Subject: Robot arm for palletizing 25 kg sacks

Hello,

We equip filling lines for dry mortar and mineral feed, and our customers still stack sacks by hand. We want a floor-standing palletizing robot arm with a twin bag gripper that carries two 25 kg sacks, 50 kg, per trip. We would take 150 a year.

A full sack measures about 340 x 480 x 120 mm. Sacks wait end to end, at a spacing we can set, on a table of 50 mm rollers, 600 mm long and at 93 mm pitch, with 80 mm free below the roller tops. The arm should stack 600 sacks an hour. Every layer, from a 150 mm pallet to a 1,500 mm stack, must be reachable 1,800 mm from the turning axis. It should swing 140 degrees to either side and lay sacks lengthwise or crosswise, always level.

The ceiling is at 3.0 m. The arm stands on a cast pad 800 mm square; parts above knee height may overhang it. Our lifting gear takes 850 kg, stand and gripper included. Each cell has 400 V three-phase with 8 kW to spare, and air at 6 bar. The halls are dusty.

Sacks must not fall if power or air fails. If the control runs away at full speed, the arm must be stopped before it strikes itself. Some customers own other grippers, so please keep the ISO 9409-1-80-6-M8 tool interface.

We aim at a build cost of EUR 24,000 without the control cabinet. You build machines in small batches, so please keep patterns and fixtures under EUR 60,000 in all, and plan for two fitters with one hoist.

Kind regards

**Design reasoning**

**What the sacks and the hall ask for**

1. *Load and pace.* 600 sacks an hour in pairs leaves 12 s a trip. The gripper is budgeted at 45 kg, so the arm carries 95 kg.

2. *Heights.* Claws that swing under a sack dip 359 mm below the tool flange. The flange must therefore work from about 510 mm (bare pallet) to 1,860 mm (clear of a finished stack).

**An arm on a pedestal**

3. *Arm, not gantry.* A gantry needs columns outside the pallets, and we have one 800 mm pad. A jointed arm stands on it with a 700 mm floor plate.

4. *Link lengths.* Lower arm 940, forearm 975, shoulder 220 ahead of the waist, flange 170 ahead of the wrist. Within the joint limits this reaches 1,988 mm at the lowest flange height, 2,023 at the highest and 2,211 between.

5. *Pedestal 680 mm high.* The shoulder then sits at 1,180. Standing on the floor, the wrist would need to rise 1,487 above the shoulder for the top layer; the arm manages 1,273.

**Keeping the sacks level without a fifth motor**

6. *Two parallelograms.* A motor at the wrist would hold the gripper level, but costs another servo, drive, brake and reducer. Two links and a free crank on the elbow axis do it mechanically, even without power. The cost aim decides this. The second parallelogram must not fold flat, so the controller limits shoulder plus elbow.

7. *Elbow motor at the elbow.* A motor on the turret with a push rod would take 35 kg off the elbow, about 306 N m at the shoulder (35 x 9.81 x 0.89). It adds another long rod, a crank and their pivots. By estimate the shoulder drive copes, so the motor sits in the forearm's head.

**Torque, axis by axis**

8. *Shoulder.* The links hold the gripper level, so its weight counts at the wrist: gripper and sacks alone give 95 x 9.81 x 1.82 = 1,696 N m; with the arm I estimate 3,150. A 26 N m motor through 160:1, with about a fifth lost in the gears, gives 3,300 rated, 8,000 peak and 75 deg/s. The reducer is rated 3,400. The brake holds 35 x 160 = 5,600. Twenty M12 screws hold 20 x 55 kN x 0.15 x 0.1 m = 16,500 N m by friction.

9. *Elbow.* 95 x 9.81 x 0.975 = 909 N m, about 1,400 with forearm and wrist. A 14.3 N m motor through 130:1 gives 1,450; the reducer is rated 1,600 and the brake holds 2,600.

10. *Waist.* The same motor drives a 25:87 gear pair and a hollow 34.5:1 reducer, 120:1 in all, for 1,350 N m rated and 3,400 peak. With an estimated 780 kg m² at full reach, it gains 100 deg/s in 0.4 s. The gear pair puts the motor 140 mm off centre and frees the middle for cables.

11. *Tool turn.* 0.75 kW through 80:1 gives 150 N m and 220 deg/s.

**Aluminium for arms and wrist, iron for the other castings**

12. Base and turret are cast iron. Lower arm, forearm and wrist are A356 aluminium; iron would weigh 2.7 times as much for the same walls. The lower arm's narrowest box, 180 x 104 with 18 mm walls, sees under 25 MPa of bending at 8,000 N m. Links and crank are ductile iron.

**Getting under a sack and not dropping it**

13. *Tines, not suction.* Suction fails on dusty paper and lets go when air is lost. Each sack lies on ten bent steel tines at 93 mm pitch, five a side, which enter between the rollers. The vertical legs stand 380 apart for a 340 sack.

14. *Hold.* A guided cylinder presses each sack from above, over a thickness range of about 65 to 140 mm. Pilot check valves lock air in the claw cylinders, and the valves keep their place without current.

**Stopping a runaway arm**

15. The waist carries about 1,190 J at full speed. A rubber pad giving 10 mm would pass at least 119 kN into the castings. A steel cup that folds 26 mm at 51 kN absorbs 1,330 J. Two serve the waist and one the forward shoulder; polyurethane pads serve the other hard stops.

**Cables, air and dust**

16. Eleven lines rise through a 60 mm bore in the waist. Four serve the motors on the turret; the others follow the lower arm's far side, and those for wrist and gripper loop over the elbow and run down the forearm. Tool lines hang in a loop that allows half a turn either way. Lip seals and O-rings close the drives; the link pivots have lip seals and caps.

**Making**

- Base, turret, arms, wrist, links, crank: sand cast, as 150 a year does not repay dies. They need draft and, on most machined faces, 3 mm of stock; base, turret and both arms have cored hollows.
- Pedestal: laser-cut plates and ribs on a sawn 304.8 mm square tube, welded, top faced afterwards.
- Pins, caps, spacers, tool flange, buffers: turned. Waist gears: hobbed, case-hardened, ground.
- Gripper: sawn aluminium rails and bars, laser-cut plates and arms, bent tines.
- Connector box and brackets: laser-cut, folded where needed.
- Bought: servos, reducers, bearings, seals, cylinders, valves, plugs.

**Assembly and service**

1. Weld, face, paint and anchor the pedestal.
2. Join waist reducer, gear and turret on the bench, lower them into the base and screw from below. Add the waist motor, then bolt the base down.
3. Hang the lower arm with the shoulder and elbow reducers; add the shoulder motor.
4. Add the forearm and its motor, then the wrist as a bench-built unit.
5. Fit rear link, crank and upper link; check level.
6. Fit connector box and harness; fill grease.
7. Screw on the bench-built gripper.

Pins dropped through zero holes set the encoders. The encoder battery changes from outside. Buffers and pads are renewed after a crash.

**Check against the brief**

What is still asked for under Runaway, for the tool flange's rim and for the tines is not yet in the model that follows, and all of it holds up its release.

- Payload 50 kg: not shown. By estimate the shoulder works at 95% of its rating at full reach, and the elbow at up to 97% with the forearm level. The arm should not dwell there with the brakes off. Both torques have to be summed from the model's masses, at rest and over a trip.
- 600 sacks an hour: to be tested.
- Sack size: met; 380 wide, 544 between sack centres, up to 140 thick.
- Roller table: met, narrowly. The claw units stand 544 apart, not a multiple of 93, so tines run up to 7 mm off centre and clear the rollers by 6.5 mm. They dip 40 mm below the roller tops, and the open claws need about 530 mm of the rollers' length.
- Reach 1,800 at every layer: met, at least 1,988. On the lowest layer the arm cannot come nearer than about 1,080.
- Swing 140 degrees: met, 150. Sacks either way round: met, the tool turns 180 to either side.
- Level: to be tested; I estimate 0.28 degrees of tilt with one sack in the outer claw.
- Ceiling: met, about 2,690 mm at the highest. Pad: met, 700 mm square.
- Mass 850 kg: not shown; 770 by estimate, to be summed from the model and weighed.
- 400 V: met, all four servos take it. 8 kW: to be tested; motor ratings add up to 12.25 kW, so they must not all run at rating together; the controller has to cap their sum.
- Air at 6 bar: met; it shuts each claw with 1,057 N x 0.072 m = 76 N m, against 32 at most from sack and press.
- No dropped sacks: to be tested.
- Runaway: missed at three places. The forward shoulder has no limit switch, and its buffer is sized for the moving arm, not for a motor that keeps driving: peak torque alone presses 8,000 / 0.174 = 46 kN on a cup that folds at 51. It needs a limit switch that has the motor off before the buffer is met; how early has to be worked out, and costs some of the 188 mm to spare on the lowest layer. The arm's weight still presses 3,150 / 0.174 = 18 kN and leaves the cup 33 x 26 = 858 J; whether that stops the arm from full speed must be checked. The lowered parallelogram has only a limit switch, with 8 degrees left, enough at jogging speed. It needs a buffered hard stop too, sized for shoulder and elbow at full speed together with both motors still driving. Whether one fits in those 8 degrees is open; more room would push the nearest reach on the lowest layer out beyond 1,080. The tool turn has no hard stop, and one would save its lines but not the pedestal. With the lower arm 34 degrees forward and the forearm 9 past plumb, which the controller allows, the flange stands 220 + 526 - 153 + 170 = 763 mm from the waist axis; a gripper turned lengthwise reaches 472 back from there, into the pedestal's top plate, which extends to 350. Turned half round, its junction box also strikes a forearm raised 20 degrees, which is allowed too. A position monitor apart from the control must cut the motors before either strike, and before the tool lines run out; how early, from how far each axis runs on, has to be worked out. The waist is close, but not shown. A motor still driving would take 3,400 / 0.224 = 15 kN of the cup's 51 and leave 36 x 26 = 936 J for 1,190, so the waist's switch opens at 153 degrees, 9 before the buffers, or 90 ms at full speed. A safety relay and the drives' torque-off inputs need about 50 ms; contactors alone would leave the drives' stored charge turning the motor. The cup then has its whole 1,330 J for the 1,190, but that rests on a guessed inertia, and rotor and centre gear alone hold about 130 J. It has to be summed, and the cup enlarged if it falls short. Behind the shoulder, peak torque alone puts 46 kN, or 35 MPa, on a 44 x 30 pad; the pads need sums with the motors driving, and limit switches where these fail. Then all stops are to be tested.
- Dust: to be tested. Tool interface: met for screws, pin and centring bore; missed at the rim, 113 across where the standard has 100, so the flange must be stepped down.
- EUR 24,000: not costed. Passive levelling, one motor type on two axes and sand castings serve it. EUR 60,000 tooling: not costed; sand patterns serve it. Both need quotes before release.
- Two fitters, one hoist: to be tested; bench-built groups serve it.

Two more points stay open. Beside a sack already laid, the claws must open above it, so the new sack falls about 160 mm; the buyer must be asked whether full sacks stand that. A single tine caught by its tip sees about 650 N and bends; two screws replace it, but a lower closing pressure or a thicker tine has to prevent it.

design.py (build123d, millimetres) builds the pieces and their assembly, and ends with product, the parts list, where each made piece names the folder of its shop programs. Its other words: bodies: what moves as one, the first standing still; joins: how the copies of a body hold; joints: a tree, each at 0 in the pose drawn; loops: pins that close a linkage; couples: gears, screws, belts and cables; cables: drawn only; order: each copy with the way it comes from, and how far; show: about six seconds of the product at work; stands: false if it is held, hung or bolted down; mounted: what a wall, door or bench holds; yearly: how many are made in a year; spec: the ratings, loads, sizes and flows of such a product; drives: what moves each axis; tools: tool points with their payload; unit: two parts of one bought reducer or screw. Part 1 of 5:

FILE: design.py
"""Four-axis bag palletizer on a welded pedestal, with a twin claw gripper."""
import functools
import math

from build123d import *


# ---------------------------------------------------------------- axes
PEDESTAL_H = 680
SHOULDER_AHEAD, SHOULDER_H = 220, 500  # from the waist axis and the foot's face
LOWER_ARM_L, FOREARM_L = 940, 975
LEAN, DROOP = 19, 44  # as drawn: lower arm from upright, forearm below level
FRONT_LEVER = (220, 190)  # ahead and up, on the crank and on the wrist
REAR_LEVER = (300, 135)  # behind and up, on the turret and on the crank
TOOL_AHEAD, TOOL_DOWN = 170, 128  # flange face from the wrist pivot
WAIST_TRIP, WAIST_STOP = 153, 162  # either way: where the limit switch opens, and where the dog meets a crush buffer, 90 ms later at full speed
FRONT_STOP, REAR_STOP = 82, -36  # lean of the lower arm when it meets its crush buffer and its stop pad
ELBOW_SHUT, ELBOW_OPEN = 43, -82  # from the pose as drawn, where the forearm's stop pads meet the lower arm
LINK_RAISED, LINK_LOWERED = -66, 57  # shoulder plus elbow, where the upper link's eye meets a stop pad and where the link opens a limit switch; it would strike at -71 and 65
DRAFT = 1.5

# ---------------------------------------------------------------- screws and pins
PITCH = {3: 0.5, 4: 0.7, 5: 0.8, 6: 1, 8: 1.25, 10: 1.5, 12: 1.75, 16: 2}
CLEAR = {3: 3.4, 4: 4.5, 5: 5.5, 6: 6.6, 8: 9, 10: 11, 12: 13.5, 16: 17.5}
HEAD = {3: 5.5, 4: 7, 5: 8.5, 6: 10, 8: 13, 10: 16, 12: 18, 16: 24}
SINK = {5: 9.5, 6: 11, 8: 14, 10: 17.5, 12: 20}  # counterbores
STOCK = 3  # on cast faces that are machined
LEAD_IN = 0.8
SLIP, MILLED_SLIP = 0.03, 0.12  # comes off a shaft or spigot that slides into its bore
TIGHT, SHEET_PLAY, CLINCH_D = 0.02, 0.5, 5.4  # a press fit; round a fitting in a cut hole; the hole for an M4 clinch nut
PLUG_THREAD, PLUG_TAP_DEPTH, GREASE_WAY_D, GREASE_WAY_L = (10, 1, 8), 12, 6, 46  # DIN 906 plug, and the narrow end of the passage behind it
DOWELS = {5: 10, 8: 16, 12: 24, 16: 32}  # lengths; half is pressed into one piece, and clocks the other
ZERO_D, ZERO_DEPTH = 6, 6  # a pin drops through these holes when an axis stands as drawn, and its encoder is set by it
PAD, PAD_BACK_T, PAD_PITCH = (44, 30, 30), 4, 24  # polyurethane stop pad: face and height, its steel back, its two screws
BUFFER_D, BUFFER_WALL, BUFFER_L, BUFFER_FLOOR = 34, 2.5, 42, 4  # a mild steel cup that folds 26 shorter at 51 kN (82 at the most), and so takes 1,330 J

# ---------------------------------------------------------------- pedestal
PLATE_W, FLOOR_T, TOP_T = 700, 15.88, 18  # the top plate is faced after welding
COLUMN_W, COLUMN_WALL, COLUMN_R = 304.8, 9.525, 15
COLUMN_H = PEDESTAL_H - FLOOR_T - TOP_T
RIB_T, RIB_FOOT, RIB_WAIST, RIB_SLOPE_H = 9.53, 188, 118, 235
RIB_HOLE_D, RIB_HOLE_AT = 60, (80, 62)
ANCHOR_AT = (290, 215)
COLUMN_VENT_D = 120

# ---------------------------------------------------------------- base, heights from the foot's face
FOOT_W, FOOT_T, FOOT_R, FOOT_RELIEF_W, FOOT_RELIEF_H = 500, 35, 45, 270, 6
FOOT_BOLT_AT, LIFTING_EYE_AT, FOOT_SPOT_D, FOOT_SPOT_Z = (226, 172), 221, 32, 33
JACK_HOLE_AT = (-215, 143)  # an M12 screw in it lifts the foot off its dowels
FOOT_DOWEL_AT, WELL_DRAIN_PCD, WELL_DRAIN_D = 200, 290, 8
CONE_R, CONE_H, NECK_R, BASE_H, BASE_WALL = 226, 138, 182, 225, 13
BASE_SEAT_Z, BASE_DECK_Z, BASE_SPOT_D = 140, 114, 24
DRAIN_TURN, DRAIN_Z, DRAIN_AT = 210, 127, 60  # the waist's grease outlet, from under its reducer
SIDE_BOX_L, SIDE_BOX_H = 236, 108
TOWER_W, TOWER_H = 220, 165
RATING_PLATE, RATING_PLATE_AT = (44, 40, 0.8), (212, 134)
TUNNEL_W, TUNNEL_Z = 130, (45, 110)
BOX_L, BOX_W, BOX_H, BOX_Z, BOX_T, PANEL_RIM = 140, 270, 156, 8, 1.9, 24
BOX_SCREW_AT, PANEL_SCREW_PITCH, PANEL_SCREW_IN = (88, 45), 42, 9
FRAME_OPENING, GASKET, GASKET_W, GASKET_SQUEEZE = (232, 122), (255, 146, 5), 10, 1.5  # behind the panel
POWER_AT, SIGNAL_AT, SIGNAL_D = (-42, 32), (72, 28), 40  # on the panel
POWER_HOUSING, POWER_FOOT, POWER_WINDOW, POWER_SCREW_AT = (120, 43, 29), (140, 43, 5), (112, 36), (65, 16)  # heavy-duty connector, size 24B
POWER_MODULES = {"elbow": 33, "shoulder": 11, "waist": -11, "tool": -33}  # along it
AIR_INLET_AT, AIR_FITTING_D, AIR_TUBE_D, EARTH_AT = (95, -38), 16, 8, (-60, -42)
BATTERY_AT, BATTERY_D, BATTERY_OUT, BATTERY_THREAD, CELL = (25, -40), 24, 14, (18, 10), (14.5, 50.5)  # an AA cell that is changed from outside
ENTRY, BASE_EARTH_AT = (112, 36), (-50, 58)  # the cut-out for a cable entry plate
# Each lead's diameter, its place in the entry plate, its place round the cable tube (or in its middle), and the middle of its service loop in the box (across, up and out from the back)
LEADS = {"waist power": (12, (24, 9), -55, (68, -32, 50)), "shoulder power": (14, (24, -9), -135, (-42, -24, 56)), "elbow power": (12, (44, -9), 185, (70, 32, 62)), "tool power": (9, (44, 9), 116, (10, 36, 44)),
         "waist encoder": (7, (-12, 9), -19, (-90, -30, 76)), "shoulder encoder": (7, (-12, -9), -95, (70, -40, 78)), "elbow encoder": (7, (4, -9), 149, (-82, -38, 34)), "tool encoder": (6, (4, 9), 84, (-108, 46, 38)),
         "gripper": (7, (-28, 9), 52, (76, 44, 74)), "air": (AIR_TUBE_D, (-44, 9), 16, (-72, 44, 68)), "link switch": (4, (-28, -9), None, (-112, -54, 56))}
STOP_AT, STOP_Z, STOP_POST_W, STOP_SEAT = 220, 158, 26, (62, 150, 9.525)
STOP_SIZE, STOP_FOOT_T, STOP_SCREW_AT, STOP_DOWEL_AT, STOP_SINK, STOP_TAP_DEPTH = (44.45, 130, 57.15), 20, 52, 30, 12.5, 26  # stop and dog alike
SENSOR_AT, SENSOR_BRACKET, SENSOR_H, SENSOR_LEAD_AT = (335, 0), (40, 34, 80), 64, (352, -42)
SENSOR_D, SENSOR_L, SENSOR_FACE_AT = 18, 70, 270  # the round rim of the turret's lug passes 4 from its face

# ---------------------------------------------------------------- turret, heights from its underside
TURRET_Z = 232  # above the foot's face
DISC_R, RIM_R, RIM_H, DECK_Z, NOSE_AT, NOSE_R = 215, 223, 28, 72, 175, 125
CHAMBER_R, CHAMBER_Z, TOWER_BORE_R, DECK_BOSS_Z = 122, 50, 46, 83
DECK_T, DECK_SPOT_D, DECK_SPOT_Z, RIM_PAD, RIM_PAD_AT = 18, 22, 67, (38, 44), 104
NOSE_HALF, NOSE_POCKET, NOSE_POCKET_PITCH, NOSE_POCKET_BACK = 72, (32, 32), 44, 240
POCKET_PCD, POCKET_W, POCKET_Z, POCKET_SPANS = 378, 35, 54, ((20, 43), (57, 93), (107, 143))  # under the disc, either side; 20 of wall stay round the pinion
TOWER_R, WAIST_MOTOR_Z, MOTOR_PAD_T, MOTOR_PAD_D, MOTOR_EAR = 62, 160, 13, 167, (26, 28)
HOUSING_R, HOUSING_Y, SHROUD_R, MOTOR_DISC_R = 150, 50, 134, 120
LUG_R, LUG_IN, LUG_Z, LUG_TOP = 266, 187, -14, 15
DOG_AT = 224
GEAR_MODULE, WHEEL_TEETH, PINION_TEETH, GEAR_Z, GEAR_W, BACKLASH = 2.5, 87, 25, 22, 22, 0.1
WAIST_MOTOR_X = GEAR_MODULE * (WHEEL_TEETH + PINION_TEETH) / 2
TUBE_D, TUBE_BORE, TUBE_FLANGE_D, TUBE_FLANGE_T, TUBE_PCD, TUBE_L = 70, 60, 100, 8, 86, 190
WHEEL_BORE, WHEEL_REGISTER, WHEEL_PCD = 76, 90, 112
WHEEL_BEARING, WHEEL_FLOAT, TUBE_SEAL = (85, 110, 13), 1, (70, 90, 10)  # 6817, the room over its outer ring, lip seal
PINION_BEARING, PINION_BEARING_Z, PINION_WAY_D, PINION_WAY_Z, TOWER_STEP_Z, BLIND_LEAD_IN = (40, 80, 18), 66, 74, 19, 88, 1.5  # 6208-2RS

# ---------------------------------------------------------------- cycloidal reducers
# Along each axis: the motor's face, the carrier's face, the case's flange from and to (its seat), the case's end; then diameters and screw circles, and the grip that leaves the case's screws sunk 1 in its flange;
# then directions: of the dowels in carrier and case; of the grease inlet in the casting and of the outlet in the case, beyond the gears; of the zero pin's hole (each with its height).
# All their screws are class 12.9, tightened to 38 kN (M10) and 55 kN (M12): friction alone holds 4.5 times the rated torque and more.
WAIST = dict(name="Waist", carrier=-92, flange=-32, seat=0, end=8, carrier_d=240, carrier_pcd=168, case_d=276, flange_d=326, case_pcd=300, spigot_d=272, input_d=100, ring=16,
             carrier_screws=12, carrier_screw=12, case_screws=30, dowel=8, dowels=(90, 120), zero=(96, -20))
SHOULDER = dict(name="Shoulder", motor=-43, carrier=-6, flange=55, seat=82, end=119, carrier_d=228, carrier_pcd=200, case_d=258, flange_d=300, case_pcd=278, spigot_d=252, input_d=40, ring=15,
                carrier_screws=[q + a for q in range(0, 360, 90) for a in (-35, -21, -7, 7, 21)], carrier_screw=12, sink=20, case_screws=24, case_screw_l=40, grip=16,
                dowel=8, dowels=(128, 0), inlet=(33, -18), outlet=(135, 73), slant=22, zero=(115, 30))
ELBOW = dict(name="Elbow", motor=-35, carrier=0, flange=66, seat=88, end=96, carrier_d=176, carrier_pcd=150, case_d=198, flange_d=238, case_pcd=216, spigot_d=190, input_d=40, ring=15,
             carrier_screws=[q + a for q in range(0, 360, 90) for a in (-27, -9, 9, 27)], carrier_screw=10, sink=21, case_screws=16, case_screw_l=30, grip=11,
             dowel=8, dowels=(45, 0), inlet=(143, -9), outlet=(90, 79), slant=14, zero=(120, 35))
TOOL = dict(name="Tool", motor=-15, carrier=-109, flange=-103, seat=-75, end=-52, carrier_d=94, carrier_pcd=80, case_d=120, flange_d=134, case_pcd=121, spigot_d=106, input_d=30, ring=8,
            carrier_screws=[q + a for q in (60, 120, 240, 300) for a in (-10, 10)], carrier_screw=6, case_screws=16, dowel=5, dowels=(180, 90), inlet=(135, -36), outlet=(45, -82))
DECK_TURNS = [*range(114, 139, 12), *range(222, 319, 12)]  # the waist's case screws that go down through the deck; the rest go up where no spot facer reaches, and two of those are sealed into the pinion's way
CARRIER_SINK, WASHER_T = 13, 2
TOOL_ZERO_AT, TOOL_ZERO_D = (-51.5, 0), 5
INPUT_SEAL, TOOL_SEAL, SEAL_TIGHT, LIP_GRIP = (40, 55, 8), (30, 42, 7), 0.3, 0.6
O_RINGS, O_RING_CORD, O_RING_GROOVE = {"Waist": 140, "Waist case": 275, "Tube": 67, "Shoulder": 163, "Elbow": 123, "Tool": 70}, 3, (4, 2.4)  # bores; squeezed a fifth

# ---------------------------------------------------------------- servo motors: frame, body, encoder cap, spigot, screw circle, screw, shaft, shaft length, key (DIN 6885), power and encoder socket
LARGE_MOTOR = dict(frame=140, body=185, cap=45, cap_d=88, spigot=130, pcd=165, screw=10, shaft=24, reach=55, key=(8, 3), sockets=(23, 16))
MIDDLE_MOTOR = dict(frame=130, body=168, cap=32, cap_d=118, spigot=110, pcd=145, screw=8, shaft=22, reach=55, key=(6, 2.5), sockets=(23, 16))
SMALL_MOTOR = dict(frame=80, body=116, cap=32, cap_d=70, spigot=70, pcd=90, screw=5, shaft=19, reach=35, key=(6, 2.5), sockets=(17, 12))
MOTOR_FLANGE_T, MOTOR_SPIGOT_L, KEY_L = 12, 4, 26
SOCKET_BOSS_L = 12

# ---------------------------------------------------------------- arms; z runs from the robot's middle plane to the far side
HUB_R, HEAD_R, ARM_WAIST, ARM_WAIST_AT, ARM_WALL = 151, 120, 90, 520, 18
ARM_NEAR, ARM_HUB_NEAR, ARM_PARTING, ARM_HUB_FAR, ARM_HEAD_FAR = 100, 116, 138, 256, 176
ARM_SLOPE, ARM_HEEL = (130, 730), (-62, -165)
ARM_WINDOW_AT, ARM_WINDOW = (540, -12), (108, 56)
ARM_HOLE_D, ARM_HOLE_Z, ARM_HOLE_TURN = 25, 205, -76
ARM_CLAMP_AT = (280, 660)
STOP_R, STOP_Y, STOP_HALF, ARM_LUG_W, ARM_LUG_Z, ARM_LUG_SLOT, ARM_LUG_GAP = 174, 30, 52, 58, 10, (56, 20, 20), 6
ELBOW_LUG_AT, ELBOW_LUG, ELBOW_PAD_Z = (-150, 36), (56, 30), 81  # from the elbow's axis
FOREARM_HEAD_R, FOREARM_HALF, FOREARM_WALL, RECESS_R, ELBOW_SHROUD_R = 124, 62, 13, 105, 106
FOREARM_WINDOW_AT, FOREARM_WINDOW = (226, 18), (88, 44)
FOREARM_PRINT_AT, FOREARM_PRINT = (570, 24), (90, 36)  # on the far side
FOREARM_CLAMPS, FOREARM_PAD_Z = (((142, 64), 62), ((585, 24), 78)), -73
FOREARM_HOLE_AT = (812, -6)
DOG_ROOT_R, DOG_ROOT_H = 40, 60  # the fillet from the long stop dog into the head
CLAMP_PITCH, CLAMP_PAD, HARNESS_D, CLAMP_RISE, BRACKET_T = 56, (78, 38), 32, 24, 6.35
HARNESS_ARM_L, HARNESS_ARM_PITCH = 92, 26

# ---------------------------------------------------------------- levelling links and their pivots
EYE_R, EYE_T, BOSS_T, PIVOT_GAP = 42, 50, 45, 4
UPPER_LINK_Y, REAR_LINK_Y = 101, 156
UPPER_LINK_W, LINK_T, POCKET_DEPTH = 50, 36, 10
UPPER_POCKET, UPPER_POCKET_PITCH = (182, 27), 215
REAR_LINK_W, REAR_LINK_BOW = 58, 100
TOOLING_D = 6.6  # holes that castings are screwed down by
PIN_D, PIN_FLANGE_D, PIN_FLANGE_T, PIN_PCD = 35, 62, 7, 48
LINK_BEARING, LINK_SEAL, LINK_NUT = (30, 55, 17), (35, 48, 7), (25, 38, 7)  # 32006, lip seal, KM5
LIP_T = 12  # behind a bearing's cup: its seal, and 4 of room for its cage
CAP_D, CAP_T, CAP_PCD, CAP_SPIGOT_L, FINE_PITCH, RELIEF_W, RELIEF_IN = 82, 12, 70, 3.5, 1.5, 3, 2.5
# Under each lock nut: a support ring DIN 988 (outside, thickness) that keeps it off the cage, and a tab washer MB (outside, its tab's width and its M); the keyway's width
LOCKS, TAB_WASHER_T = {25: dict(ring=(35, 2), washer=(32, 5, 23), keyway=5.556), 45: dict(ring=(55, 3), washer=(56, 6, 42.5), keyway=6.35)}, 1.25
SHIMS, SHIM_T = {"Link": (48, 55), "Crank": (50.2, 56), "Wrist": (55, 62)}, 0.5  # they set the bearings' preload: the crank's between its cones, the others under their caps
CRANK_BEARING, CRANK_SEAL, CRANK_NUT = (50, 80, 20), (56, 80, 8), (45, 65, 10)  # 32010, back to back as both links pull beside the hub; lip seal, KM9
CIRCLIP_T, CIRCLIP_W, CIRCLIP_LUG, CIRCLIP_HOLE_D, CIRCLIP_GROOVE = 2.5, 7, 8.5, 3, (83.5, 2.65)  # DIN 472 80, behind each cup in the crank
CRANK_HUB_R, CRANK_NEAR, CRANK_PARTING, CRANK_BACK, CRANK_SPACER_L, CRANK_CAP_D, CRANK_CAP_PCD, CRANK_CAP_GAP = 58, 182, 190, 218, 11.5, 112, 98, 0.5
CRANK_NEAR_CUP = CRANK_NEAR + LIP_T + CRANK_BEARING[2]
CRANK_FAR_CUP = CRANK_NEAR_CUP + CRANK_SPACER_L + SHIM_T
CRANK_FAR = CRANK_FAR_CUP + CRANK_BEARING[2] + CRANK_CAP_GAP + CAP_SPIGOT_L
CRANK_TIP_FAR, CRANK_CLAMP = 193, ((98, 138), 100)
LINK_SWITCH_D, LINK_SWITCH_R, LINK_SWITCH_GAP, LINK_FLANK = 12, 58, 2.5, 30  # it looks through the crank's front lever, so far from the pin, at the upper link, which has this half width there
LINK_SWITCH_SINK_D, LINK_SWITCH_NUT_Z = 24, 178
STUB_Z, STUB_D, STUB_FLANGE_D, STUB_FLANGE_T, STUB_PCD = 148, 64, 108, 12, 86
WRIST_BEARING, WRIST_SEAL, WRIST_PIN_D = (35, 62, 18), (40, 55, 7), 40  # 32007, lip seal
WRIST_EYE_R, WRIST_EYE_HALF, RETAINER_D, RETAINER_T, RETAINER_PCD, WRIST_PIN_PCD, WRIST_FLANGE_D, WRIST_NUT_Y = 48, 44, 92, 9, 78, 54, 69, 74
PIVOT_Y = EYE_T / 2 + PIVOT_GAP + BOSS_T  # from a link's middle to the face under its pin's flange
ANCHOR_Y = REAR_LINK_Y - PIVOT_Y

# ---------------------------------------------------------------- wrist, heights from its pivot
CUP_R, CUP_BORE_R, CUP_BOTTOM, CUP_RIM, CHEEK_IN, CHEEK_OUT, CHEEK_R, FORK_DEPTH = 92, 78, -44, 32, 57, 86, 46, 74
WRIST_NECK_R, WRIST_MOTOR_TURN = 69, -35
WRIST_CLAMP_AT, WRIST_PAD_Y, PLUG_PAD_AT = (-98, 2), 103, (-212, 2)
PLUG_BRACKET = (74, 46, 52)
FLANGE_D, FLANGE_T, FLANGE_PCD, FLANGE_BORE, FLANGE_PIN_D = 113, 22, 80, 50, 8  # ISO 9409-1-80-6-M8
FLANGE_TAPS = [30 + 60 * k for k in range(6)]

# ---------------------------------------------------------------- gripper, heights from the flange's face
ADAPTER, ADAPTER_SCREW_X = (290, 160, 12.7), (-125, -45, 45, 125)
BEAM_W, BEAM_L, BEAM_Y = 30, 940, 65
CROSS_W, CROSS_H, CROSS_L, CROSS_X, UNIT_X = 25, 50, 556, 90, 272
SLOT_MOUTH, SLOT_LIP, SLOT_W, SLOT_DEPTH, CORE_HOLE_D = 6.4, 2, 13, 8, 4.2
BEAM_Z = -ADAPTER[2] - BEAM_W / 2
CROSS_Z = BEAM_Z - BEAM_W / 2 - CROSS_H / 2
PLATE_T, HANGER_L, HANGER_Y, HANGER_SCREW_Y, HANGER_WINDOW = 9.53, 300, (-56, 112), (-35, 80), (30, 90)
HANGER_Z = CROSS_Z - CROSS_H / 2
ROCKER_Y, ROCKER_D, ROCKER_L, CROSS_PIN_D = 175, 20, 350, 6
PILLOW_X, PILLOW_H, PILLOW_PITCH = 134, 28, 80  # KP004
ROCKER_Z = HANGER_Z - PLATE_T - PILLOW_H
CLAW_OPEN, CLAW_STROKE, CLAW_BORE, CYLINDER_D, CYLINDER_L = 45, 60, 50, 58, 125
LEVER_L = CLAW_STROKE / 2 / math.sin(math.radians(CLAW_OPEN / 2))
LEVER_RISE = LEVER_L * math.cos(math.radians(CLAW_OPEN / 2))
LEVER_T, ROCKER_HUB_R, CLEVIS_PIN_D = 12.7, 20, 10
CYLINDER_NOSE_Y, TRUNNION_Y, TRUNNION_D, TRUNNION_X, TRUNNION_BLOCK, TRUNNION_PITCH = 75, 89, 12, 39, (44, 12.7), 28
TRUNNION_BUSH, LEVER_BUSH = (TRUNNION_D, 14, 12), (CLEVIS_PIN_D, 12, 12)
SWING_ARM_X, SWING_ARM_T, SWING_ARM_W = 165, 12.7, 18
TINE_W, TINE_T, TINE_OUT, TINE_TOP, TINE_DOWN, TINE_L, TINE_BEND_R, TINE_PITCH, TINES = 15.875, 7.938, 19, 60, 192, 136, 16, 93, 5
BAR_W, BAR_H, BAR_L, BAR_DOWN = 19.05, 15.875, 400, (72, 140)
PRESS_BODY, PRESS_STROKE, PRESS_GAP, PRESS_FOOT, PRESS_SCREW_AT = (92, 42, 135), 75, 12, 12, (36, 13)
PRESS_MOUNT, PRESS_PLATE, PRESS_PLATE_T, PRESS_LIP = (92, 160), (236, 110), 3.04, 22
VALVE_AT, VALVE_PITCH = (90, -165), 44
AIR_PORT, PRESSURE_SWITCH_AT, CHECK_VALVE, CHECK_INLET = (9.73, 0.907, 7), (22, -24), (18, 36), (24, 14)  # G1/8
JUNCTION_AT, JUNCTION, JUNCTION_LID = -378, (112, 150, 30), 12
LINE_CLAMP, LINE_PITCH, LOOP_CLAMP_X, BEAM_CLAMP_X = (36, 20, 13), 22, -171, (-90, 90)  # one on the near beam ends the loops from the wrist, two behind the far beam carry the long runs
BOARD, BOARD_CORNER_R, BOARD_HOLE_D, BOARD_SCREW_AT, BOARD_Z, TERMINAL_AT = (90, 116, 1.6), 2, 3.2, (39, 52), 9, (32, 50)
TERMINAL_X, TERMINAL_Y = -5, (-14, 28)  # of the wrist cable's terminal and the valve islands' two


# ================================================================ shared features
def sin(a):
    return math.sin(math.radians(a))


def cos(a):
    return math.cos(math.radians(a))


def circle_of(pcd, angles, at=(0, 0)):
    """Places on a screw circle; a number gives so many, evenly spaced and astride the axes."""
    angles = [(k + 0.5) * 360 / angles for k in range(angles)] if isinstance(angles, int) else angles
    return [(at[0] + pcd / 2 * cos(a), at[1] + pcd / 2 * sin(a)) for a in angles]


def belt(rounds, inset=0):
    """The face inside a band laid anticlockwise round circles (x, y, r); it passes outside those with r > 0 and inside the others."""
    rounds = [(Vector(x, y), r - inset) for x, y, r in rounds]
    ways = []
    for (a, ra), (b, rb) in zip(rounds, rounds[1:] + rounds[:1]):
        ways.append(math.degrees(math.atan2((b - a).Y, (b - a).X) - math.acos((ra - rb) / (b - a).length)))
    edges = []
    for k, (centre, r) in enumerate(rounds):
        start, end = ways[k - 1], ways[k]
        sweep = (end - start) % 360 if r > 0 else -((start - end) % 360)
        on = [centre + Vector(cos(start + sweep * f), sin(start + sweep * f)) * r for f in (0, 0.5, 1)]
        following, r_next = rounds[(k + 1) % len(rounds)]
        edges += [Edge.make_three_point_arc(*on), Edge.make_line(on[2], following + Vector(cos(end), sin(end)) * r_next)]
    return Face(Wire(edges))


def rounded(points):
    """A face from corners (x, y) or (x, y, radius)."""
    edges, ends = [], []
    for k, corner in enumerate(points):
        at, r = Vector(*corner[:2]), corner[2] if len(corner) > 2 else 0
        back, on = ((Vector(*points[j][:2]) - at).normalized() for j in (k - 1, (k + 1) % len(points)))
        half = back.get_angle(on) / 2
        ends.append((at + back * r * cos(half) / sin(half), at + on * r * cos(half) / sin(half)))
        edges.append(Edge.make_three_point_arc(ends[k][0], at + (back + on).normalized() * (r / sin(half) - r), ends[k][1]) if r else None)
    path = []
    for k, arc in enumerate(edges):
        path += [arc] * bool(arc) + [Edge.make_line(ends[k][1], ends[(k + 1) % len(ends)][0])]
    face = Face(Wire(path))
    return face if face.normal_at().Z > 0 else -face


def oblong(length, width, r, at=(0, 0)):
    return rounded([(at[0] + i * length / 2, at[1] + j * width / 2, r) for i, j in ((-1, -1), (1, -1), (1, 1), (-1, 1))])


def slot(length, width, at=(0, 0)):
    return belt([(at[0] + s * (length - width) / 2, at[1], width / 2) for s in (-1, 1)])


def arc_slot(start, middle, end, width):
    with BuildSketch() as bowed:
        SlotArc(Edge.make_three_point_arc(start, middle, end), width)
    face = bowed.sketch.face()
    return face if face.normal_at().Z > 0 else -face


def disc(r, at=(0, 0)):
    return Face(Wire.make_circle(r, Plane(origin=(*at, 0))))


def drafted(face, start, end, edge=0, plane=Plane.XY, draft=DRAFT):
    """A face drawn from height start to end, narrowing by the draft, with its far edge rounded."""
    face = plane.offset(start) * (face if end > start else -face)
    with BuildPart() as form:
        extrude(face, abs(end - start), taper=draft)
        if edge:
            fillet(form.faces().sort_by(Axis(plane.origin, plane.z_dir))[-1 if end > start else 0].edges(), edge)
    return form.part


def parted(face, low, parting, high, edge=0, plane=Plane.XY):
    """A cast form, drafted both ways from its parting."""
    with BuildPart() as form:
        add(drafted(face, parting, low, edge, plane))
        add(drafted(face, parting, high, edge, plane))
    return form.part


def crowned(face, low, high, edge=0):
    """A cast plate that is parted at y = 0: its top and its underside fall away by a degree to either side."""
    reach = face.bounding_box().max.Y + 1
    fall = reach * math.tan(math.radians(1))
    with BuildPart() as plate:
        add(prism(face, low - 1, high + 1))
        add(prism(rounded([(0, low), (reach, low + fall), (reach, high - fall), (0, high), (-reach, high - fall), (-reach, low + fall)]), -500, 500, Plane.YZ), mode=Mode.INTERSECT)
        if edge:
            fillet([rim for top in plate.faces().sort_by(Axis.Z)[-2:] for rim in top.edges() if abs(rim.center().Y) > 1], edge)
    return plate.part


def prism(face, start, end, plane=Plane.XY):
    return Solid.extrude(plane.offset(start) * face, plane.z_dir * (end - start))


def rod(d, start, end, at=(0, 0), plane=Plane.XY):
    return Solid.make_cylinder(d / 2, abs(end - start), plane.shift_origin(plane.from_local_coords((*at, 0))).offset(min(start, end)))


def spun(profile, at=(0, 0), plane=Plane.XY):
    """A body of revolution from corners (r, z) or (r, z, radius)."""
    return Solid.revolve(Plane.XZ * rounded(profile), 360, Axis.Z).moved(plane.location * Pos(*at))


def bore(steps, face, at=(0, 0), plane=Plane.XY, lead=LEAD_IN):
    """A stepped bore from a face: steps (d, height of its floor), with a lead-in at the mouth."""
    way, r = math.copysign(1, steps[0][1] - face), steps[0][0] / 2
    profile, top = [(0, face), (r + lead, face)], face + way * lead
    for d, floor in steps:
        profile += [(d / 2, top), (d / 2, floor)]
        top = floor
    return spun(profile + [(0, top)], at, plane)


def drill_depth(size, depth):
    """How deep the full diameter is drilled under a thread of this depth."""
    return depth + 3 * PITCH[size]


def tapped(size, depth, places, face, way, plane=Plane.XY):
    """Blind tapped holes: the thread plain at its major diameter, the drilled end beyond it."""
    r, core, end = size / 2, round(size - PITCH[size] + 0.01, 1) / 2, drill_depth(size, depth)
    profile = [(0, -1), (r, -1), (r, depth), (core, depth), (core, end), (0, end + core / math.tan(math.radians(59)))]
    return [spun([(x, face + way * z) for x, z in profile], at, plane) for at in places]


def holes(d, places, start, end, plane=Plane.XY):
    return [rod(d, start, end, at, plane) for at in places]


def sunk(size, places, face, way, depth, through, plane=Plane.XY):
    """Clearance holes with counterbores."""
    profile = [(0, -1), (SINK[size] / 2, -1), (SINK[size] / 2, depth), (CLEAR[size] / 2, depth), (CLEAR[size] / 2, through + 1), (0, through + 1)]
    return [spun([(x, face + way * z) for x, z in profile], at, plane) for at in places]


def ream_drill(d):
    return round(d - 0.3, 1) if d <= 13 else round(d) - 0.5


def dowel_seats(d, places, face, way, plane=Plane.XY):
    """Reamed tight for half a dowel, and drilled 1 deeper."""
    r, drilled, depth = (d - TIGHT) / 2, ream_drill(d) / 2, DOWELS[d] / 2
    profile = [(0, -1), (r, -1), (r, depth), (drilled, depth), (drilled, depth + 1), (0, depth + 1)]
    return [spun([(x, face + way * z) for x, z in profile], at, plane) for at in places]


def dowel_rooms(d, places, face, way):
    """The holes that slide over the other half."""
    return holes(d + TIGHT, places, face - way, face + way * (DOWELS[d] / 2 + 1))


def radial(r, turn, z, plane=Plane.XY):
    """A plane on a round wall; its z points outward."""
    return Plane(plane.location * Rot(0, 0, turn) * Pos(r, 0, z) * Plane.YZ.location)


def leant(height):
    """How far a drafted face leans in over a height."""
    return height * math.tan(math.radians(DRAFT))


def groove(name, face, way, gap=0):
    """For an O-ring that seals against a face so far away."""
    r, (width, depth) = (O_RINGS[name] + O_RING_CORD) / 2, O_RING_GROOVE
    return spun([(r - width / 2, face), (r + width / 2, face), (r + width / 2, face + way * (depth - gap)), (r - width / 2, face + way * (depth - gap))])


def corners(x, y):
    return [(x, y), (-x, y), (-x, -y), (x, -y)]


def block(x, y, z):
    """A box between three pairs of limits."""
    return Solid.make_box(abs(x[1] - x[0]), abs(y[1] - y[0]), abs(z[1] - z[0]), Plane(origin=(min(x), min(y), min(z))))


def on_draft(origin, way, narrows):
    """The plane of a drafted cast face that looks along `way`, on a form that narrows along `narrows`."""
    return Plane(origin=origin, x_dir=Vector(way).cross(Vector(narrows)), z_dir=Vector(way) * cos(DRAFT) + Vector(narrows) * sin(DRAFT))


SIDE = Plane(origin=(0, 0, 0), x_dir=(-1, 0, 0), z_dir=(0, 1, 0))  # x ahead, y up, z to the far side
ACROSS = Plane(origin=(0, 0, 0), x_dir=(1, 0, 0), z_dir=(0, -1, 0))  # a link seen from its edge
SUB = Mode.SUBTRACT


# ================================================================ faces that motors, reducers and pins sit on
def motor_screws(motor, turn=0):
    return circle_of(motor["pcd"], [turn + 45 + 90 * k for k in range(4)])


def motor_seat(motor, face, way, seal, through, plane=Plane.XY, turn=0):
    """Spigot, seal seat, shaft hole and four tapped holes, cut from `face` along `way`."""
    spigot = face + way * (MOTOR_SPIGOT_L + 1)
    steps = [(motor["spigot"], spigot)] + ([(seal[1], spigot + way * (seal[2] + 5)), (seal[1] - 7, through)] if seal else [])
    return [bore(steps, face, plane=plane), *tapped(motor["screw"], 2 * motor["screw"], motor_screws(motor, turn), face, way, plane)]


def carrier_dowel(joint):
    return circle_of(joint["carrier_pcd"], joint["dowels"][:1])


def case_dowel(joint, at=(0, 0)):
    return circle_of(joint["case_pcd"], joint["dowels"][1:], at)


def carrier_seat(joint, plane=Plane.XY):
    """The register and the dowel for a reducer's carrier, and its screw holes, counterbored under the motor."""
    places, face = circle_of(joint["carrier_pcd"], joint["carrier_screws"]), joint["carrier"]
    return [rod(joint["carrier_d"], face, face + 12, plane=plane), *dowel_seats(joint["dowel"], carrier_dowel(joint), face, -1, plane),
            *holes(CLEAR[joint["carrier_screw"]], places, joint["motor"], face + 1, plane), *holes(joint["sink"], places, joint["motor"] - 1, joint["motor"] + CARRIER_SINK, plane)]


def grease_way(mouth, length, narrow=GREASE_WAY_L):
    """A passage behind a plug's thread; its last part is narrower."""
    (d, pitch, _), end = PLUG_THREAD, narrow - length
    cone = end - (d - pitch - GREASE_WAY_D) / 2 / math.tan(math.radians(59))
    profile = [(0, 2), (d / 2, 2), (d / 2, -PLUG_TAP_DEPTH), ((d - pitch) / 2, -PLUG_TAP_DEPTH), ((d - pitch) / 2, end), (GREASE_WAY_D / 2, cone), (GREASE_WAY_D / 2, -length), (0, -length)]
    return spun(profile, plane=mouth)


ZERO_WALL, PAD_SCREWS, PAD_TAP_DEPTH, CENTRE = 20, [(-PAD_PITCH / 2, 0), (PAD_PITCH / 2, 0)], 14, [(0, 0)]


def zero_hole(mouth):
    return rod(ZERO_D, 2, -ZERO_WALL, plane=mouth)


def pad_taps(face):
    return tapped(5, PAD_TAP_DEPTH, PAD_SCREWS, 0, -1, face)


def pin_seat(at, face, way, plane=Plane.XY):
    """Bore and screws for a link pin that goes in at `face` along `way`."""
    return [bore([(PIN_D, face + way * (BOSS_T + 1))], face, at, plane), *tapped(6, 12, circle_of(PIN_PCD, 4, at), face, way, plane)]


def clamp_screws(at, turn, pitch=CLAMP_PITCH):
    return circle_of(pitch, (turn, turn + 180), at)


def clamp_pad(at, turn, size=CLAMP_PAD):
    return oblong(*size, 8).rotate(Axis.Z, turn).translate((*at, 0))


def arm_form(outline, edge_view, parting, edge, plane=ACROSS):
    """A link's body: its drafted side outline, trimmed to its edge view, with rounded edges."""
    with BuildPart() as form:
        add(parted(outline, parting - 130, parting, parting + 130))
        add(prism(edge_view, -400, 400, plane), mode=Mode.INTERSECT)
        flanks = [e for f in form.faces() if abs(f.normal_at().Z) < 0.1 for e in f.edges()]
        fillet([e for f in form.faces() if abs(f.normal_at().Z) >= 0.1 for e in f.edges() if any(e.is_same(g) for g in flanks)], edge)
    return form.part


# ================================================================ lower arm: x from shoulder to elbow, y to the rear, z to the far side
ELBOW_AT = (LOWER_ARM_L, 0)
ARM_SEATS = ((SHOULDER, (0, 0)), (ELBOW, ELBOW_AT))
ARM_CLAMP_Z = [round(ARM_HUB_FAR + (ARM_HEAD_FAR - ARM_HUB_FAR) * (x - ARM_SLOPE[0]) / (ARM_SLOPE[1] - ARM_SLOPE[0])) + 8 for x in ARM_CLAMP_AT]
ARM_HOLE = Plane(origin=(0, 0, ARM_HOLE_Z), x_dir=(0, 0, 1), z_dir=(cos(ARM_HOLE_TURN), sin(ARM_HOLE_TURN), 0))
LUG_FOOT = ARM_NEAR + 12
ARM_PAD_FACE = on_draft((STOP_R, STOP_HALF, STOP_Y), (0, 1, 0), (0, 0, -1))


def lower_arm_form(wall=0):
    sweep = 1500
    outline = belt([(0, 0, HUB_R), (ARM_WAIST_AT, -ARM_WAIST - sweep, -sweep), (*ELBOW_AT, HEAD_R), (ARM_WAIST_AT, ARM_WAIST + sweep, -sweep)], wall)
    step = [(-200, ARM_HUB_NEAR + wall / 2), (120, ARM_HUB_NEAR + wall / 2, 200), (220, ARM_NEAR + wall, 200)] if wall else [(-200, ARM_HUB_NEAR), (95, ARM_HUB_NEAR, 60), (150, ARM_NEAR, 60)]
    edge_view = rounded([*step, (1100, ARM_NEAR + wall), (1100, ARM_HEAD_FAR - wall), (ARM_SLOPE[1], ARM_HEAD_FAR - wall, 900), (ARM_SLOPE[0], ARM_HUB_FAR - wall, 900),
                         (ARM_HEEL[0] + wall / 2, ARM_HUB_FAR - wall, 50), (ARM_HEEL[1] + 1.3 * wall, ARM_PARTING + 6), (-200, ARM_PARTING + 6)])
    return arm_form(outline, edge_view, ARM_PARTING, 8 if wall else 16)


def arm_lug():
    """It reaches over the shoulder housing, between the turret's two lugs."""
    with BuildPart() as lug:
        add(drafted(oblong(ARM_LUG_W + 8, 2 * (STOP_HALF + leant(LUG_FOOT - STOP_Y)), 6, (STOP_R - 4, 0)), LUG_FOOT, ARM_LUG_Z, 3))
        add(drafted(disc(HOUSING_R + ARM_LUG_GAP), ARM_LUG_Z - 1, SHOULDER["seat"] - STOCK), mode=SUB)
        add(drafted(slot(*ARM_LUG_SLOT[:2]).rotate(Axis.Z, 90).translate((STOP_R + 4, 0, 0)), ARM_LUG_Z - 1, ARM_LUG_Z + ARM_LUG_SLOT[2], 4, draft=5), mode=SUB)
    return lug.part


def hub_blend():
    """The shoulder's ring flows into the arm's near side."""
    r, top = SHOULDER["flange_d"] / 2 - 2, SHOULDER["seat"] + 2
    with BuildPart() as blend:
        add(spun([(0, top), (r, top), (r, ARM_NEAR + 0.5, 16), (r + 20, ARM_NEAR + 0.5), (r + 20, ARM_HUB_NEAR + 4), (0, ARM_HUB_NEAR + 4)]))
        add(drafted(belt([(0, 0, HUB_R - 14), (260, 0, HUB_R - 64)]), ARM_HUB_NEAR + 5, top - 1), mode=Mode.INTERSECT)
    return blend.part


@functools.cache
def lower_arm_skin():
    with BuildPart() as skin:
        add(lower_arm_form())
        for joint, at in ARM_SEATS:
            add(drafted(disc(joint["flange_d"] / 2 - 0.5, at), ARM_PARTING - 5, joint["seat"] - STOCK, draft=1))
        add(hub_blend())
        add(arm_lug())
        add(drafted(oblong(ELBOW_LUG[0], ELBOW_LUG[1] + 2 * leant(LUG_FOOT - ELBOW_PAD_Z), 6, (LOWER_ARM_L + ELBOW_LUG_AT[0], ELBOW_LUG_AT[1])), LUG_FOOT, ELBOW_PAD_Z - PAD[1] / 2, 3))
        for x, z in zip(ARM_CLAMP_AT, ARM_CLAMP_Z):
            add(drafted(clamp_pad((x, 0), 90, (84, 44)), z - 16, z, draft=6))
    return skin.part


@functools.cache
def lower_arm_room():
    with BuildPart() as room:
        add(lower_arm_form(ARM_WALL))
        add(drafted(disc(STUB_FLANGE_D / 2 + 4, ELBOW_AT), ARM_HEAD_FAR, STUB_Z - STOCK, draft=5), mode=SUB)
        for joint, at in ARM_SEATS:
            add(rod(joint["spigot_d"] - 20, 60, ARM_PARTING - 8, at))
        add(prism(slot(*ARM_WINDOW, ARM_WINDOW_AT), 60, ARM_PARTING - 8))
    return room.part


def case_tap_depth(joint):
    return joint["case_screw_l"] - joint["grip"] + 2.5


def make_lower_arm():
    with BuildPart() as arm:
        add(lower_arm_skin())
        add(lower_arm_room(), mode=SUB)
        for joint, at in ARM_SEATS:
            add(rod(joint["flange_d"] + 4, joint["seat"] - STOCK - 1, joint["seat"], at), mode=SUB)
            add(bore([(joint["spigot_d"], joint["end"] + 1)], joint["seat"], at), mode=SUB)
            add(tapped(10, case_tap_depth(joint), circle_of(joint["case_pcd"], joint["case_screws"], at), joint["seat"], 1), mode=SUB)
            add(dowel_seats(joint["dowel"], case_dowel(joint, at), joint["seat"], 1), mode=SUB)
        add(rod(STUB_FLANGE_D + 16, STUB_Z - STOCK - 1, STUB_Z, ELBOW_AT), mode=SUB)
        add(bore([(STUB_D, ARM_HEAD_FAR + 1)], STUB_Z, ELBOW_AT, lead=0.01), mode=SUB)
        add(tapped(8, 20, circle_of(STUB_PCD, 8, ELBOW_AT), STUB_Z, 1), mode=SUB)
        for x, z in zip(ARM_CLAMP_AT, ARM_CLAMP_Z):
            add(tapped(6, 13, clamp_screws((x, 0), 90), z, -1), mode=SUB)
        add(pad_taps(ARM_PAD_FACE), mode=SUB)
        add(rod(ARM_HOLE_D, HUB_R + 5, HUB_R - 2 * ARM_WALL, plane=ARM_HOLE), mode=SUB)
    return arm.part


# ================================================================ forearm: x from elbow to wrist, y to its top, z to the far side
WRIST_AT = (FOREARM_L, 0)
MOTOR_SPOT_D = 192
FOREARM_BELLY = (470, -820, -800)
ELBOW_INLET, ELBOW_INLET_L = radial(FOREARM_HEAD_R, *ELBOW["inlet"]), FOREARM_HEAD_R - ELBOW["input_d"] / 2
ELBOW_ZERO, ELBOW_TURN = radial(FOREARM_HEAD_R, *ELBOW["zero"]), DROOP + 90 - LEAN
# Three dogs on the far side carry stop pads: two for the lower arm's lug, and one for the upper link's eye. Each has its frame, its pad's side, its foot's height and its outline
FRONT_LEVER_R, FRONT_LEVER_TURN = math.hypot(*FRONT_LEVER), math.degrees(math.atan2(FRONT_LEVER[1], FRONT_LEVER[0]))
SHUT_FRAME, OPEN_FRAME = (Rot(0, 0, ELBOW_TURN + stop) * Pos(ELBOW_LUG_AT[0], ELBOW_LUG_AT[1] + way * (ELBOW_LUG[1] / 2 + PAD[2])) for stop, way in ((ELBOW_SHUT, -1), (ELBOW_OPEN, 1)))
RAISED_FRAME = Pos(*circle_of(2 * FRONT_LEVER_R, [FRONT_LEVER_TURN + DROOP + LINK_RAISED])[0]) * Pos(0, -EYE_R - PAD[2])
ELBOW_DOGS = ((SHUT_FRAME, -1, FOREARM_HALF - 12, [(26, 0), (26, 46), (-28, 46), (-28, 0)]), (OPEN_FRAME, 1, 0, [(90, 0), (130, 34), (50, 50), (-28, 28), (-28, 0)]),
              (RAISED_FRAME, -1, FOREARM_HALF - 12, [(28, 0), (28, 46), (-28, 46), (-28, 0)]))
FOREARM_PAD_FACES = [Plane(frame * on_draft((0, 0, ELBOW_PAD_Z), (0, -way, 0), (0, 0, 1)).location) for frame, way, *_ in ELBOW_DOGS]


def elbow_dog(frame, way, foot, outline):
    with BuildPart() as dog:
        face = rounded([(x, way * (y - leant(ELBOW_PAD_Z - foot)), 6) for x, y in outline[::way]])
        add(frame * drafted(face, foot, ELBOW_PAD_Z + PAD[1] / 2 + 1, 2))
        add(drafted(disc(FOREARM_HEAD_R - 1), 100, FOREARM_HALF - 16), mode=SUB)
    return dog.part


def dog_root():
    """It fills the corner between the long dog and the head; the lower arm's lug passes over it."""
    axis = OPEN_FRAME.inverse().position
    x = axis.X - math.sqrt((FOREARM_HEAD_R - 2 + DOG_ROOT_R) ** 2 - (axis.Y + DOG_ROOT_R) ** 2)
    return OPEN_FRAME * drafted(belt([(x - 6, 10, 10), (x, -DOG_ROOT_R, -DOG_ROOT_R), (axis.X, axis.Y, FOREARM_HEAD_R - 8), (50, 24, 10)]), 0, DOG_ROOT_H, 3)


def forearm_form(rounds, wall=0):
    half, tip = FOREARM_HALF - wall, WRIST_EYE_HALF - 3 - wall
    edge_view = rounded([(-200, -half), (660, -half, 900), (900, -tip, 500), (1100, -tip), (1100, tip), (900, tip, 500), (660, half, 900), (-200, half)])
    return arm_form(belt(rounds), edge_view, 0, 8 if wall else 14)

@functools.cache
def forearm_skin():
    with BuildPart() as skin:
        add(forearm_form([(0, 0, FOREARM_HEAD_R), FOREARM_BELLY, (FOREARM_L - 10, -6, 34), (200, -2393, 2500)]))
        add(drafted(disc(WRIST_EYE_R + 0.5, WRIST_AT), 0, -WRIST_EYE_HALF - STOCK, draft=1))
        add(drafted(disc(WRIST_EYE_R + 0.5, WRIST_AT), 0, WRIST_EYE_HALF, 3, draft=1))
        add(drafted(disc(RECESS_R + 13), -FOREARM_HALF + 16, -FOREARM_HALF - 10, 3))
        add(parted(oblong(44, 60, 8, (36, -118)), -26, 0, 26, 4))
        add([elbow_dog(*dog) for dog in ELBOW_DOGS])
        add(dog_root())
        add(drafted(oblong(FOREARM_WINDOW[0] + 24, FOREARM_WINDOW[1] + 24, 16, FOREARM_WINDOW_AT), -FOREARM_HALF + 3, -FOREARM_HALF - 4, 2, draft=10))
        add(drafted(oblong(30, 70, 5, (362, 32)), -FOREARM_HALF + 3, -FOREARM_HALF - 3, draft=20))
        for at, turn in FOREARM_CLAMPS:
            add(drafted(clamp_pad(at, turn, (80, 40)), -FOREARM_HALF + 18, FOREARM_PAD_Z, draft=4))
        add(drafted(disc(RECESS_R + 1), -FOREARM_HALF - 12, ELBOW["motor"] - STOCK, 4, draft=2), mode=SUB)
        add(drafted(disc(ELBOW_SHROUD_R), FOREARM_HALF + 2, ELBOW["carrier"] + 7, 3, draft=2), mode=SUB)
    return skin.part


@functools.cache
def forearm_room():
    with BuildPart() as room:
        add(forearm_form([(100, 8, 90), (*FOREARM_BELLY[:2], FOREARM_BELLY[2] - FOREARM_WALL), (898, 0, 22), (300, -1410, 1500)], FOREARM_WALL))
        add(rod(2 * (ELBOW_SHROUD_R + FOREARM_WALL), -100, 100), mode=SUB)
        add(prism(oblong(*FOREARM_WINDOW, 8, FOREARM_WINDOW_AT), -100, -20))
        add(prism(slot(*FOREARM_PRINT, FOREARM_PRINT_AT), 20, 100))
    return room.part


def make_forearm():
    with BuildPart() as arm:
        add(forearm_skin())
        add(forearm_room(), mode=SUB)
        add(rod(MOTOR_SPOT_D, ELBOW["motor"] - STOCK - 1, ELBOW["motor"]), mode=SUB)
        add(motor_seat(MIDDLE_MOTOR, ELBOW["motor"], 1, INPUT_SEAL, ELBOW["carrier"] + 8), mode=SUB)
        add(carrier_seat(ELBOW), mode=SUB)
        add([grease_way(ELBOW_INLET, ELBOW_INLET_L), zero_hole(ELBOW_ZERO)], mode=SUB)
        for face in FOREARM_PAD_FACES:
            add(pad_taps(face), mode=SUB)
        add(rod(2 * WRIST_EYE_R + 6, -WRIST_EYE_HALF - 10, -WRIST_EYE_HALF, WRIST_AT), mode=SUB)
        add(bore([(WRIST_BEARING[1], WRIST_EYE_HALF - LIP_T), (WRIST_SEAL[1], WRIST_EYE_HALF + 1)], -WRIST_EYE_HALF, WRIST_AT), mode=SUB)
        add(tapped(5, 12, circle_of(RETAINER_PCD, 4, WRIST_AT), -WRIST_EYE_HALF, 1), mode=SUB)
        for at, turn in FOREARM_CLAMPS:
            add(tapped(6, 13, clamp_screws(at, turn), FOREARM_PAD_Z, 1), mode=SUB)
        add(rod(9, -FOREARM_HALF, 0, FOREARM_HOLE_AT), mode=SUB)
    return arm.part


# ================================================================ levelling links: x from eye to eye, z to the far side from the middle plane
UPPER_LINK_CAPS, REAR_LINK_CAPS = (-1, -1), (1, -1)
UPPER_LINK_HOLES = [(FOREARM_L / 2 + k * UPPER_POCKET_PITCH, 0) for k in (-1, 0, 1)]
REAR_LINK_R = (LOWER_ARM_L**2 / 4 + REAR_LINK_BOW**2) / (2 * REAR_LINK_BOW)
REAR_LINK_SPAN = math.degrees(math.asin(LOWER_ARM_L / 2 / REAR_LINK_R))


def link_eye(at, way):
    """Face, bearing seat, seal seat and cap screws of an eye whose cap lies on the side `way` of z."""
    face = way * EYE_T / 2
    return [rod(2 * EYE_R + 6, face, face + way * 10, at), bore([(LINK_BEARING[1], -face + way * LIP_T), (LINK_SEAL[1], -face - way)], face, at), *tapped(5, 12, circle_of(CAP_PCD, 4, at), face, -way)]


def link_casting(outline, length, pockets, caps):
    with BuildPart() as link:
        add(parted(outline, -LINK_T / 2, 0, LINK_T / 2, 4))
        for x, way in zip((0, length), caps):
            add(drafted(disc(EYE_R + 0.5, (x, 0)), 0, way * (EYE_T / 2 + STOCK), draft=1))
            add(drafted(disc(EYE_R + 0.5, (x, 0)), 0, -way * EYE_T / 2, 2, draft=1))
        for pocket in pockets:
            for way in (1, -1):
                add(drafted(pocket, way * (LINK_T / 2 + 1), way * (LINK_T / 2 - POCKET_DEPTH), 4, draft=8), mode=SUB)
    return link.part


@functools.cache
def upper_link_casting():
    blend, blend_at = 160, 85
    neck = UPPER_LINK_W / 2 + blend
    outline = belt([(0, 0, EYE_R - 2), (blend_at, -neck, -blend), (FOREARM_L - blend_at, -neck, -blend), (FOREARM_L, 0, EYE_R - 2), (FOREARM_L - blend_at, neck, -blend), (blend_at, neck, -blend)])
    pockets = [slot(*UPPER_POCKET, (FOREARM_L / 2 + (k - 1.5) * UPPER_POCKET_PITCH, 0)) for k in range(4)]
    with BuildPart() as link:
        add(link_casting(outline, FOREARM_L, pockets, UPPER_LINK_CAPS))
        for at in UPPER_LINK_HOLES:  # feet on the far side
            add(drafted(disc(12, at), LINK_T / 2 - 1, EYE_T / 2 + 1, 2, draft=10))
    return link.part


def make_upper_link():
    with BuildPart() as link:
        add(upper_link_casting())
        for x, way in zip((0, FOREARM_L), UPPER_LINK_CAPS):
            add(link_eye((x, 0), way), mode=SUB)
        add(holes(TOOLING_D, UPPER_LINK_HOLES, -EYE_T, EYE_T), mode=SUB)
    return link.part


def on_bow(share):
    """A place along the rear link's arc, from -1 at the turret to 1 at the crank."""
    return (LOWER_ARM_L / 2 + REAR_LINK_R * sin(share * REAR_LINK_SPAN), REAR_LINK_BOW - REAR_LINK_R + REAR_LINK_R * cos(share * REAR_LINK_SPAN))


REAR_LINK_HOLES = [on_bow(share) for share in (-0.84, 0, 0.84)]


def bowed_slot(start, end, width):
    return arc_slot(on_bow(start), on_bow((start + end) / 2), on_bow(end), width)


@functools.cache
def rear_link_casting():
    pockets = [bowed_slot(a, b, 33) for a, b in ((-0.75, -0.1), (0.1, 0.75))]
    with BuildPart() as link:
        add(link_casting(bowed_slot(-1, 1, REAR_LINK_W), LOWER_ARM_L, pockets, REAR_LINK_CAPS))
        for at in REAR_LINK_HOLES:  # feet to screw it down by
            for way in (1, -1):
                add(drafted(disc(12, at), way * (LINK_T / 2 - 1), way * EYE_T / 2, 2, draft=10))
    return link.part


def make_rear_link():
    with BuildPart() as link:
        add(rear_link_casting())
        for x, way in zip((0, LOWER_ARM_L), REAR_LINK_CAPS):
            add(link_eye((x, 0), way), mode=SUB)
        add(holes(TOOLING_D, REAR_LINK_HOLES, -EYE_T, EYE_T), mode=SUB)
    return link.part


# ================================================================ elbow crank: x ahead, y up, z to the far side
CRANK_REAR = (-REAR_LEVER[0], REAR_LEVER[1])
CRANK_PINS = ((FRONT_LEVER, UPPER_LINK_Y + PIVOT_Y), (CRANK_REAR, REAR_LINK_Y + PIVOT_Y))
CRANK_PAD_Z = CRANK_BACK + 8
LINK_SWITCH_TURN = -DROOP - LINK_LOWERED - math.degrees(math.asin(LINK_FLANK / LINK_SWITCH_R))
LINK_SWITCH_AT = circle_of(2 * LINK_SWITCH_R, [LINK_SWITCH_TURN], FRONT_LEVER)[0]
CRANK_HOLES = [(-200, 118), (-90, 50), (-60, 118), (10, 100)]
CRANK_GROOVES = (CRANK_NEAR_CUP + CIRCLIP_T - CIRCLIP_GROOVE[1], CRANK_FAR_CUP - CIRCLIP_T)  # near flanks; both circlips bear on the land between them


@functools.cache
def crank_casting():
    outline = belt([(0, 0, CRANK_HUB_R + 6), (166, -6, -92), (*FRONT_LEVER, EYE_R - 4), (-50, 600, -450), (*CRANK_REAR, EYE_R - 4), (-250, -190, -245)])
    near, tip = REAR_LINK_Y + PIVOT_Y - BOSS_T + 1, UPPER_LINK_Y + PIVOT_Y - BOSS_T + 8
    edge_view = rounded([(-400, near), (126, near, 40), (215, tip, 60), (400, tip), (400, CRANK_TIP_FAR - 1), (280, CRANK_TIP_FAR - 1, 100), (170, CRANK_BACK, 100), (-400, CRANK_BACK)])
    with BuildPart() as crank:
        add(arm_form(outline, edge_view, CRANK_PARTING, 3, Plane(origin=(0, 0, 0), x_dir=(*FRONT_LEVER, 0), z_dir=(FRONT_LEVER[1], -FRONT_LEVER[0], 0))))
        add(parted(disc(CRANK_HUB_R + 1), CRANK_NEAR, CRANK_PARTING, CRANK_FAR + STOCK))
        for (at, face), far in zip(CRANK_PINS, (CRANK_TIP_FAR + 4, CRANK_PINS[1][1] + STOCK)):
            add(drafted(disc(EYE_R + 1, at), CRANK_PARTING, face - BOSS_T, 2, draft=1))
            add(drafted(disc(EYE_R + 1, at), CRANK_PARTING, far, draft=1))
        add(spun([(30, 1), (31, -1.5), (38, -1.5), (39, 1)], plane=Plane(origin=(*FRONT_LEVER, CRANK_PINS[0][1] - BOSS_T))))  # dust lip
        add(drafted(clamp_pad(*CRANK_CLAMP, (52, 34)), CRANK_BACK - 16, CRANK_PAD_Z, draft=4))
    return crank.part


def make_crank():
    with BuildPart() as crank:
        add(crank_casting())
        add(rod(2 * CRANK_HUB_R + 8, CRANK_FAR, CRANK_FAR + 10), mode=SUB)
        for mouth, z in zip((CRANK_NEAR, CRANK_FAR), CRANK_GROOVES):
            add(bore([(CRANK_BEARING[1], CRANK_NEAR_CUP)], mouth), mode=SUB)
            add(rod(CIRCLIP_GROOVE[0], z, z + CIRCLIP_GROOVE[1]), mode=SUB)
        add(tapped(5, 12, circle_of(CRANK_CAP_PCD, 6), CRANK_FAR, -1), mode=SUB)
        for (at, face), spot in zip(CRANK_PINS, (PIN_FLANGE_D + 4, 2 * EYE_R + 8)):
            add(rod(spot, face, face + 30, at), mode=SUB)
            add(pin_seat(at, face, -1), mode=SUB)
        add(tapped(6, 13, clamp_screws(*CRANK_CLAMP, HARNESS_ARM_PITCH), CRANK_PAD_Z, -1), mode=SUB)
        add(holes(TOOLING_D, CRANK_HOLES, 100, 260), mode=SUB)
        add([rod(LINK_SWITCH_D, 100, 260, LINK_SWITCH_AT), rod(LINK_SWITCH_SINK_D, LINK_SWITCH_NUT_Z, 260, LINK_SWITCH_AT)], mode=SUB)
    return crank.part


# ================================================================ wrist housing: the product's axes, about the wrist pivot
TOOL_AXIS = Plane(origin=(-TOOL_AHEAD, 0, 0))
WRIST_PIN_FACE = UPPER_LINK_Y + PIVOT_Y
WRIST_SPOT_D, CHEEK_SPOT_D, WRIST_PARTING = 124, 108, TOOL["motor"] + STOCK
WRIST_PAD, WRIST_PAD_TOP = (46, 44), 18
WRIST_BOSS_FACE = on_draft((0, WRIST_PIN_FACE - BOSS_T, FRONT_LEVER[1] - EYE_R), (0, -1, 0), (0, 0, 1))
LEVER_NEAR = [(-60, 42), (41, 42, 60), (134, 124, 40), (160, 134, 40), (230, 135)]  # the lever seen from ahead, as height and distance from the middle plane; it stays clear of the upper link
LEVER_FAR = [(-60, 62), (22, 62, 80), (138, 170, 40), (230, 170)]
TOOL_INLET, TOOL_INLET_L = radial(CUP_R - 1, *TOOL["inlet"], TOOL_AXIS), CUP_R - TOOL["input_d"] / 2


def wrist_bore():
    return drafted(disc(CUP_BORE_R + leant(140 - WRIST_PARTING), (-TOOL_AHEAD, 0)), 140, WRIST_PARTING, 8)
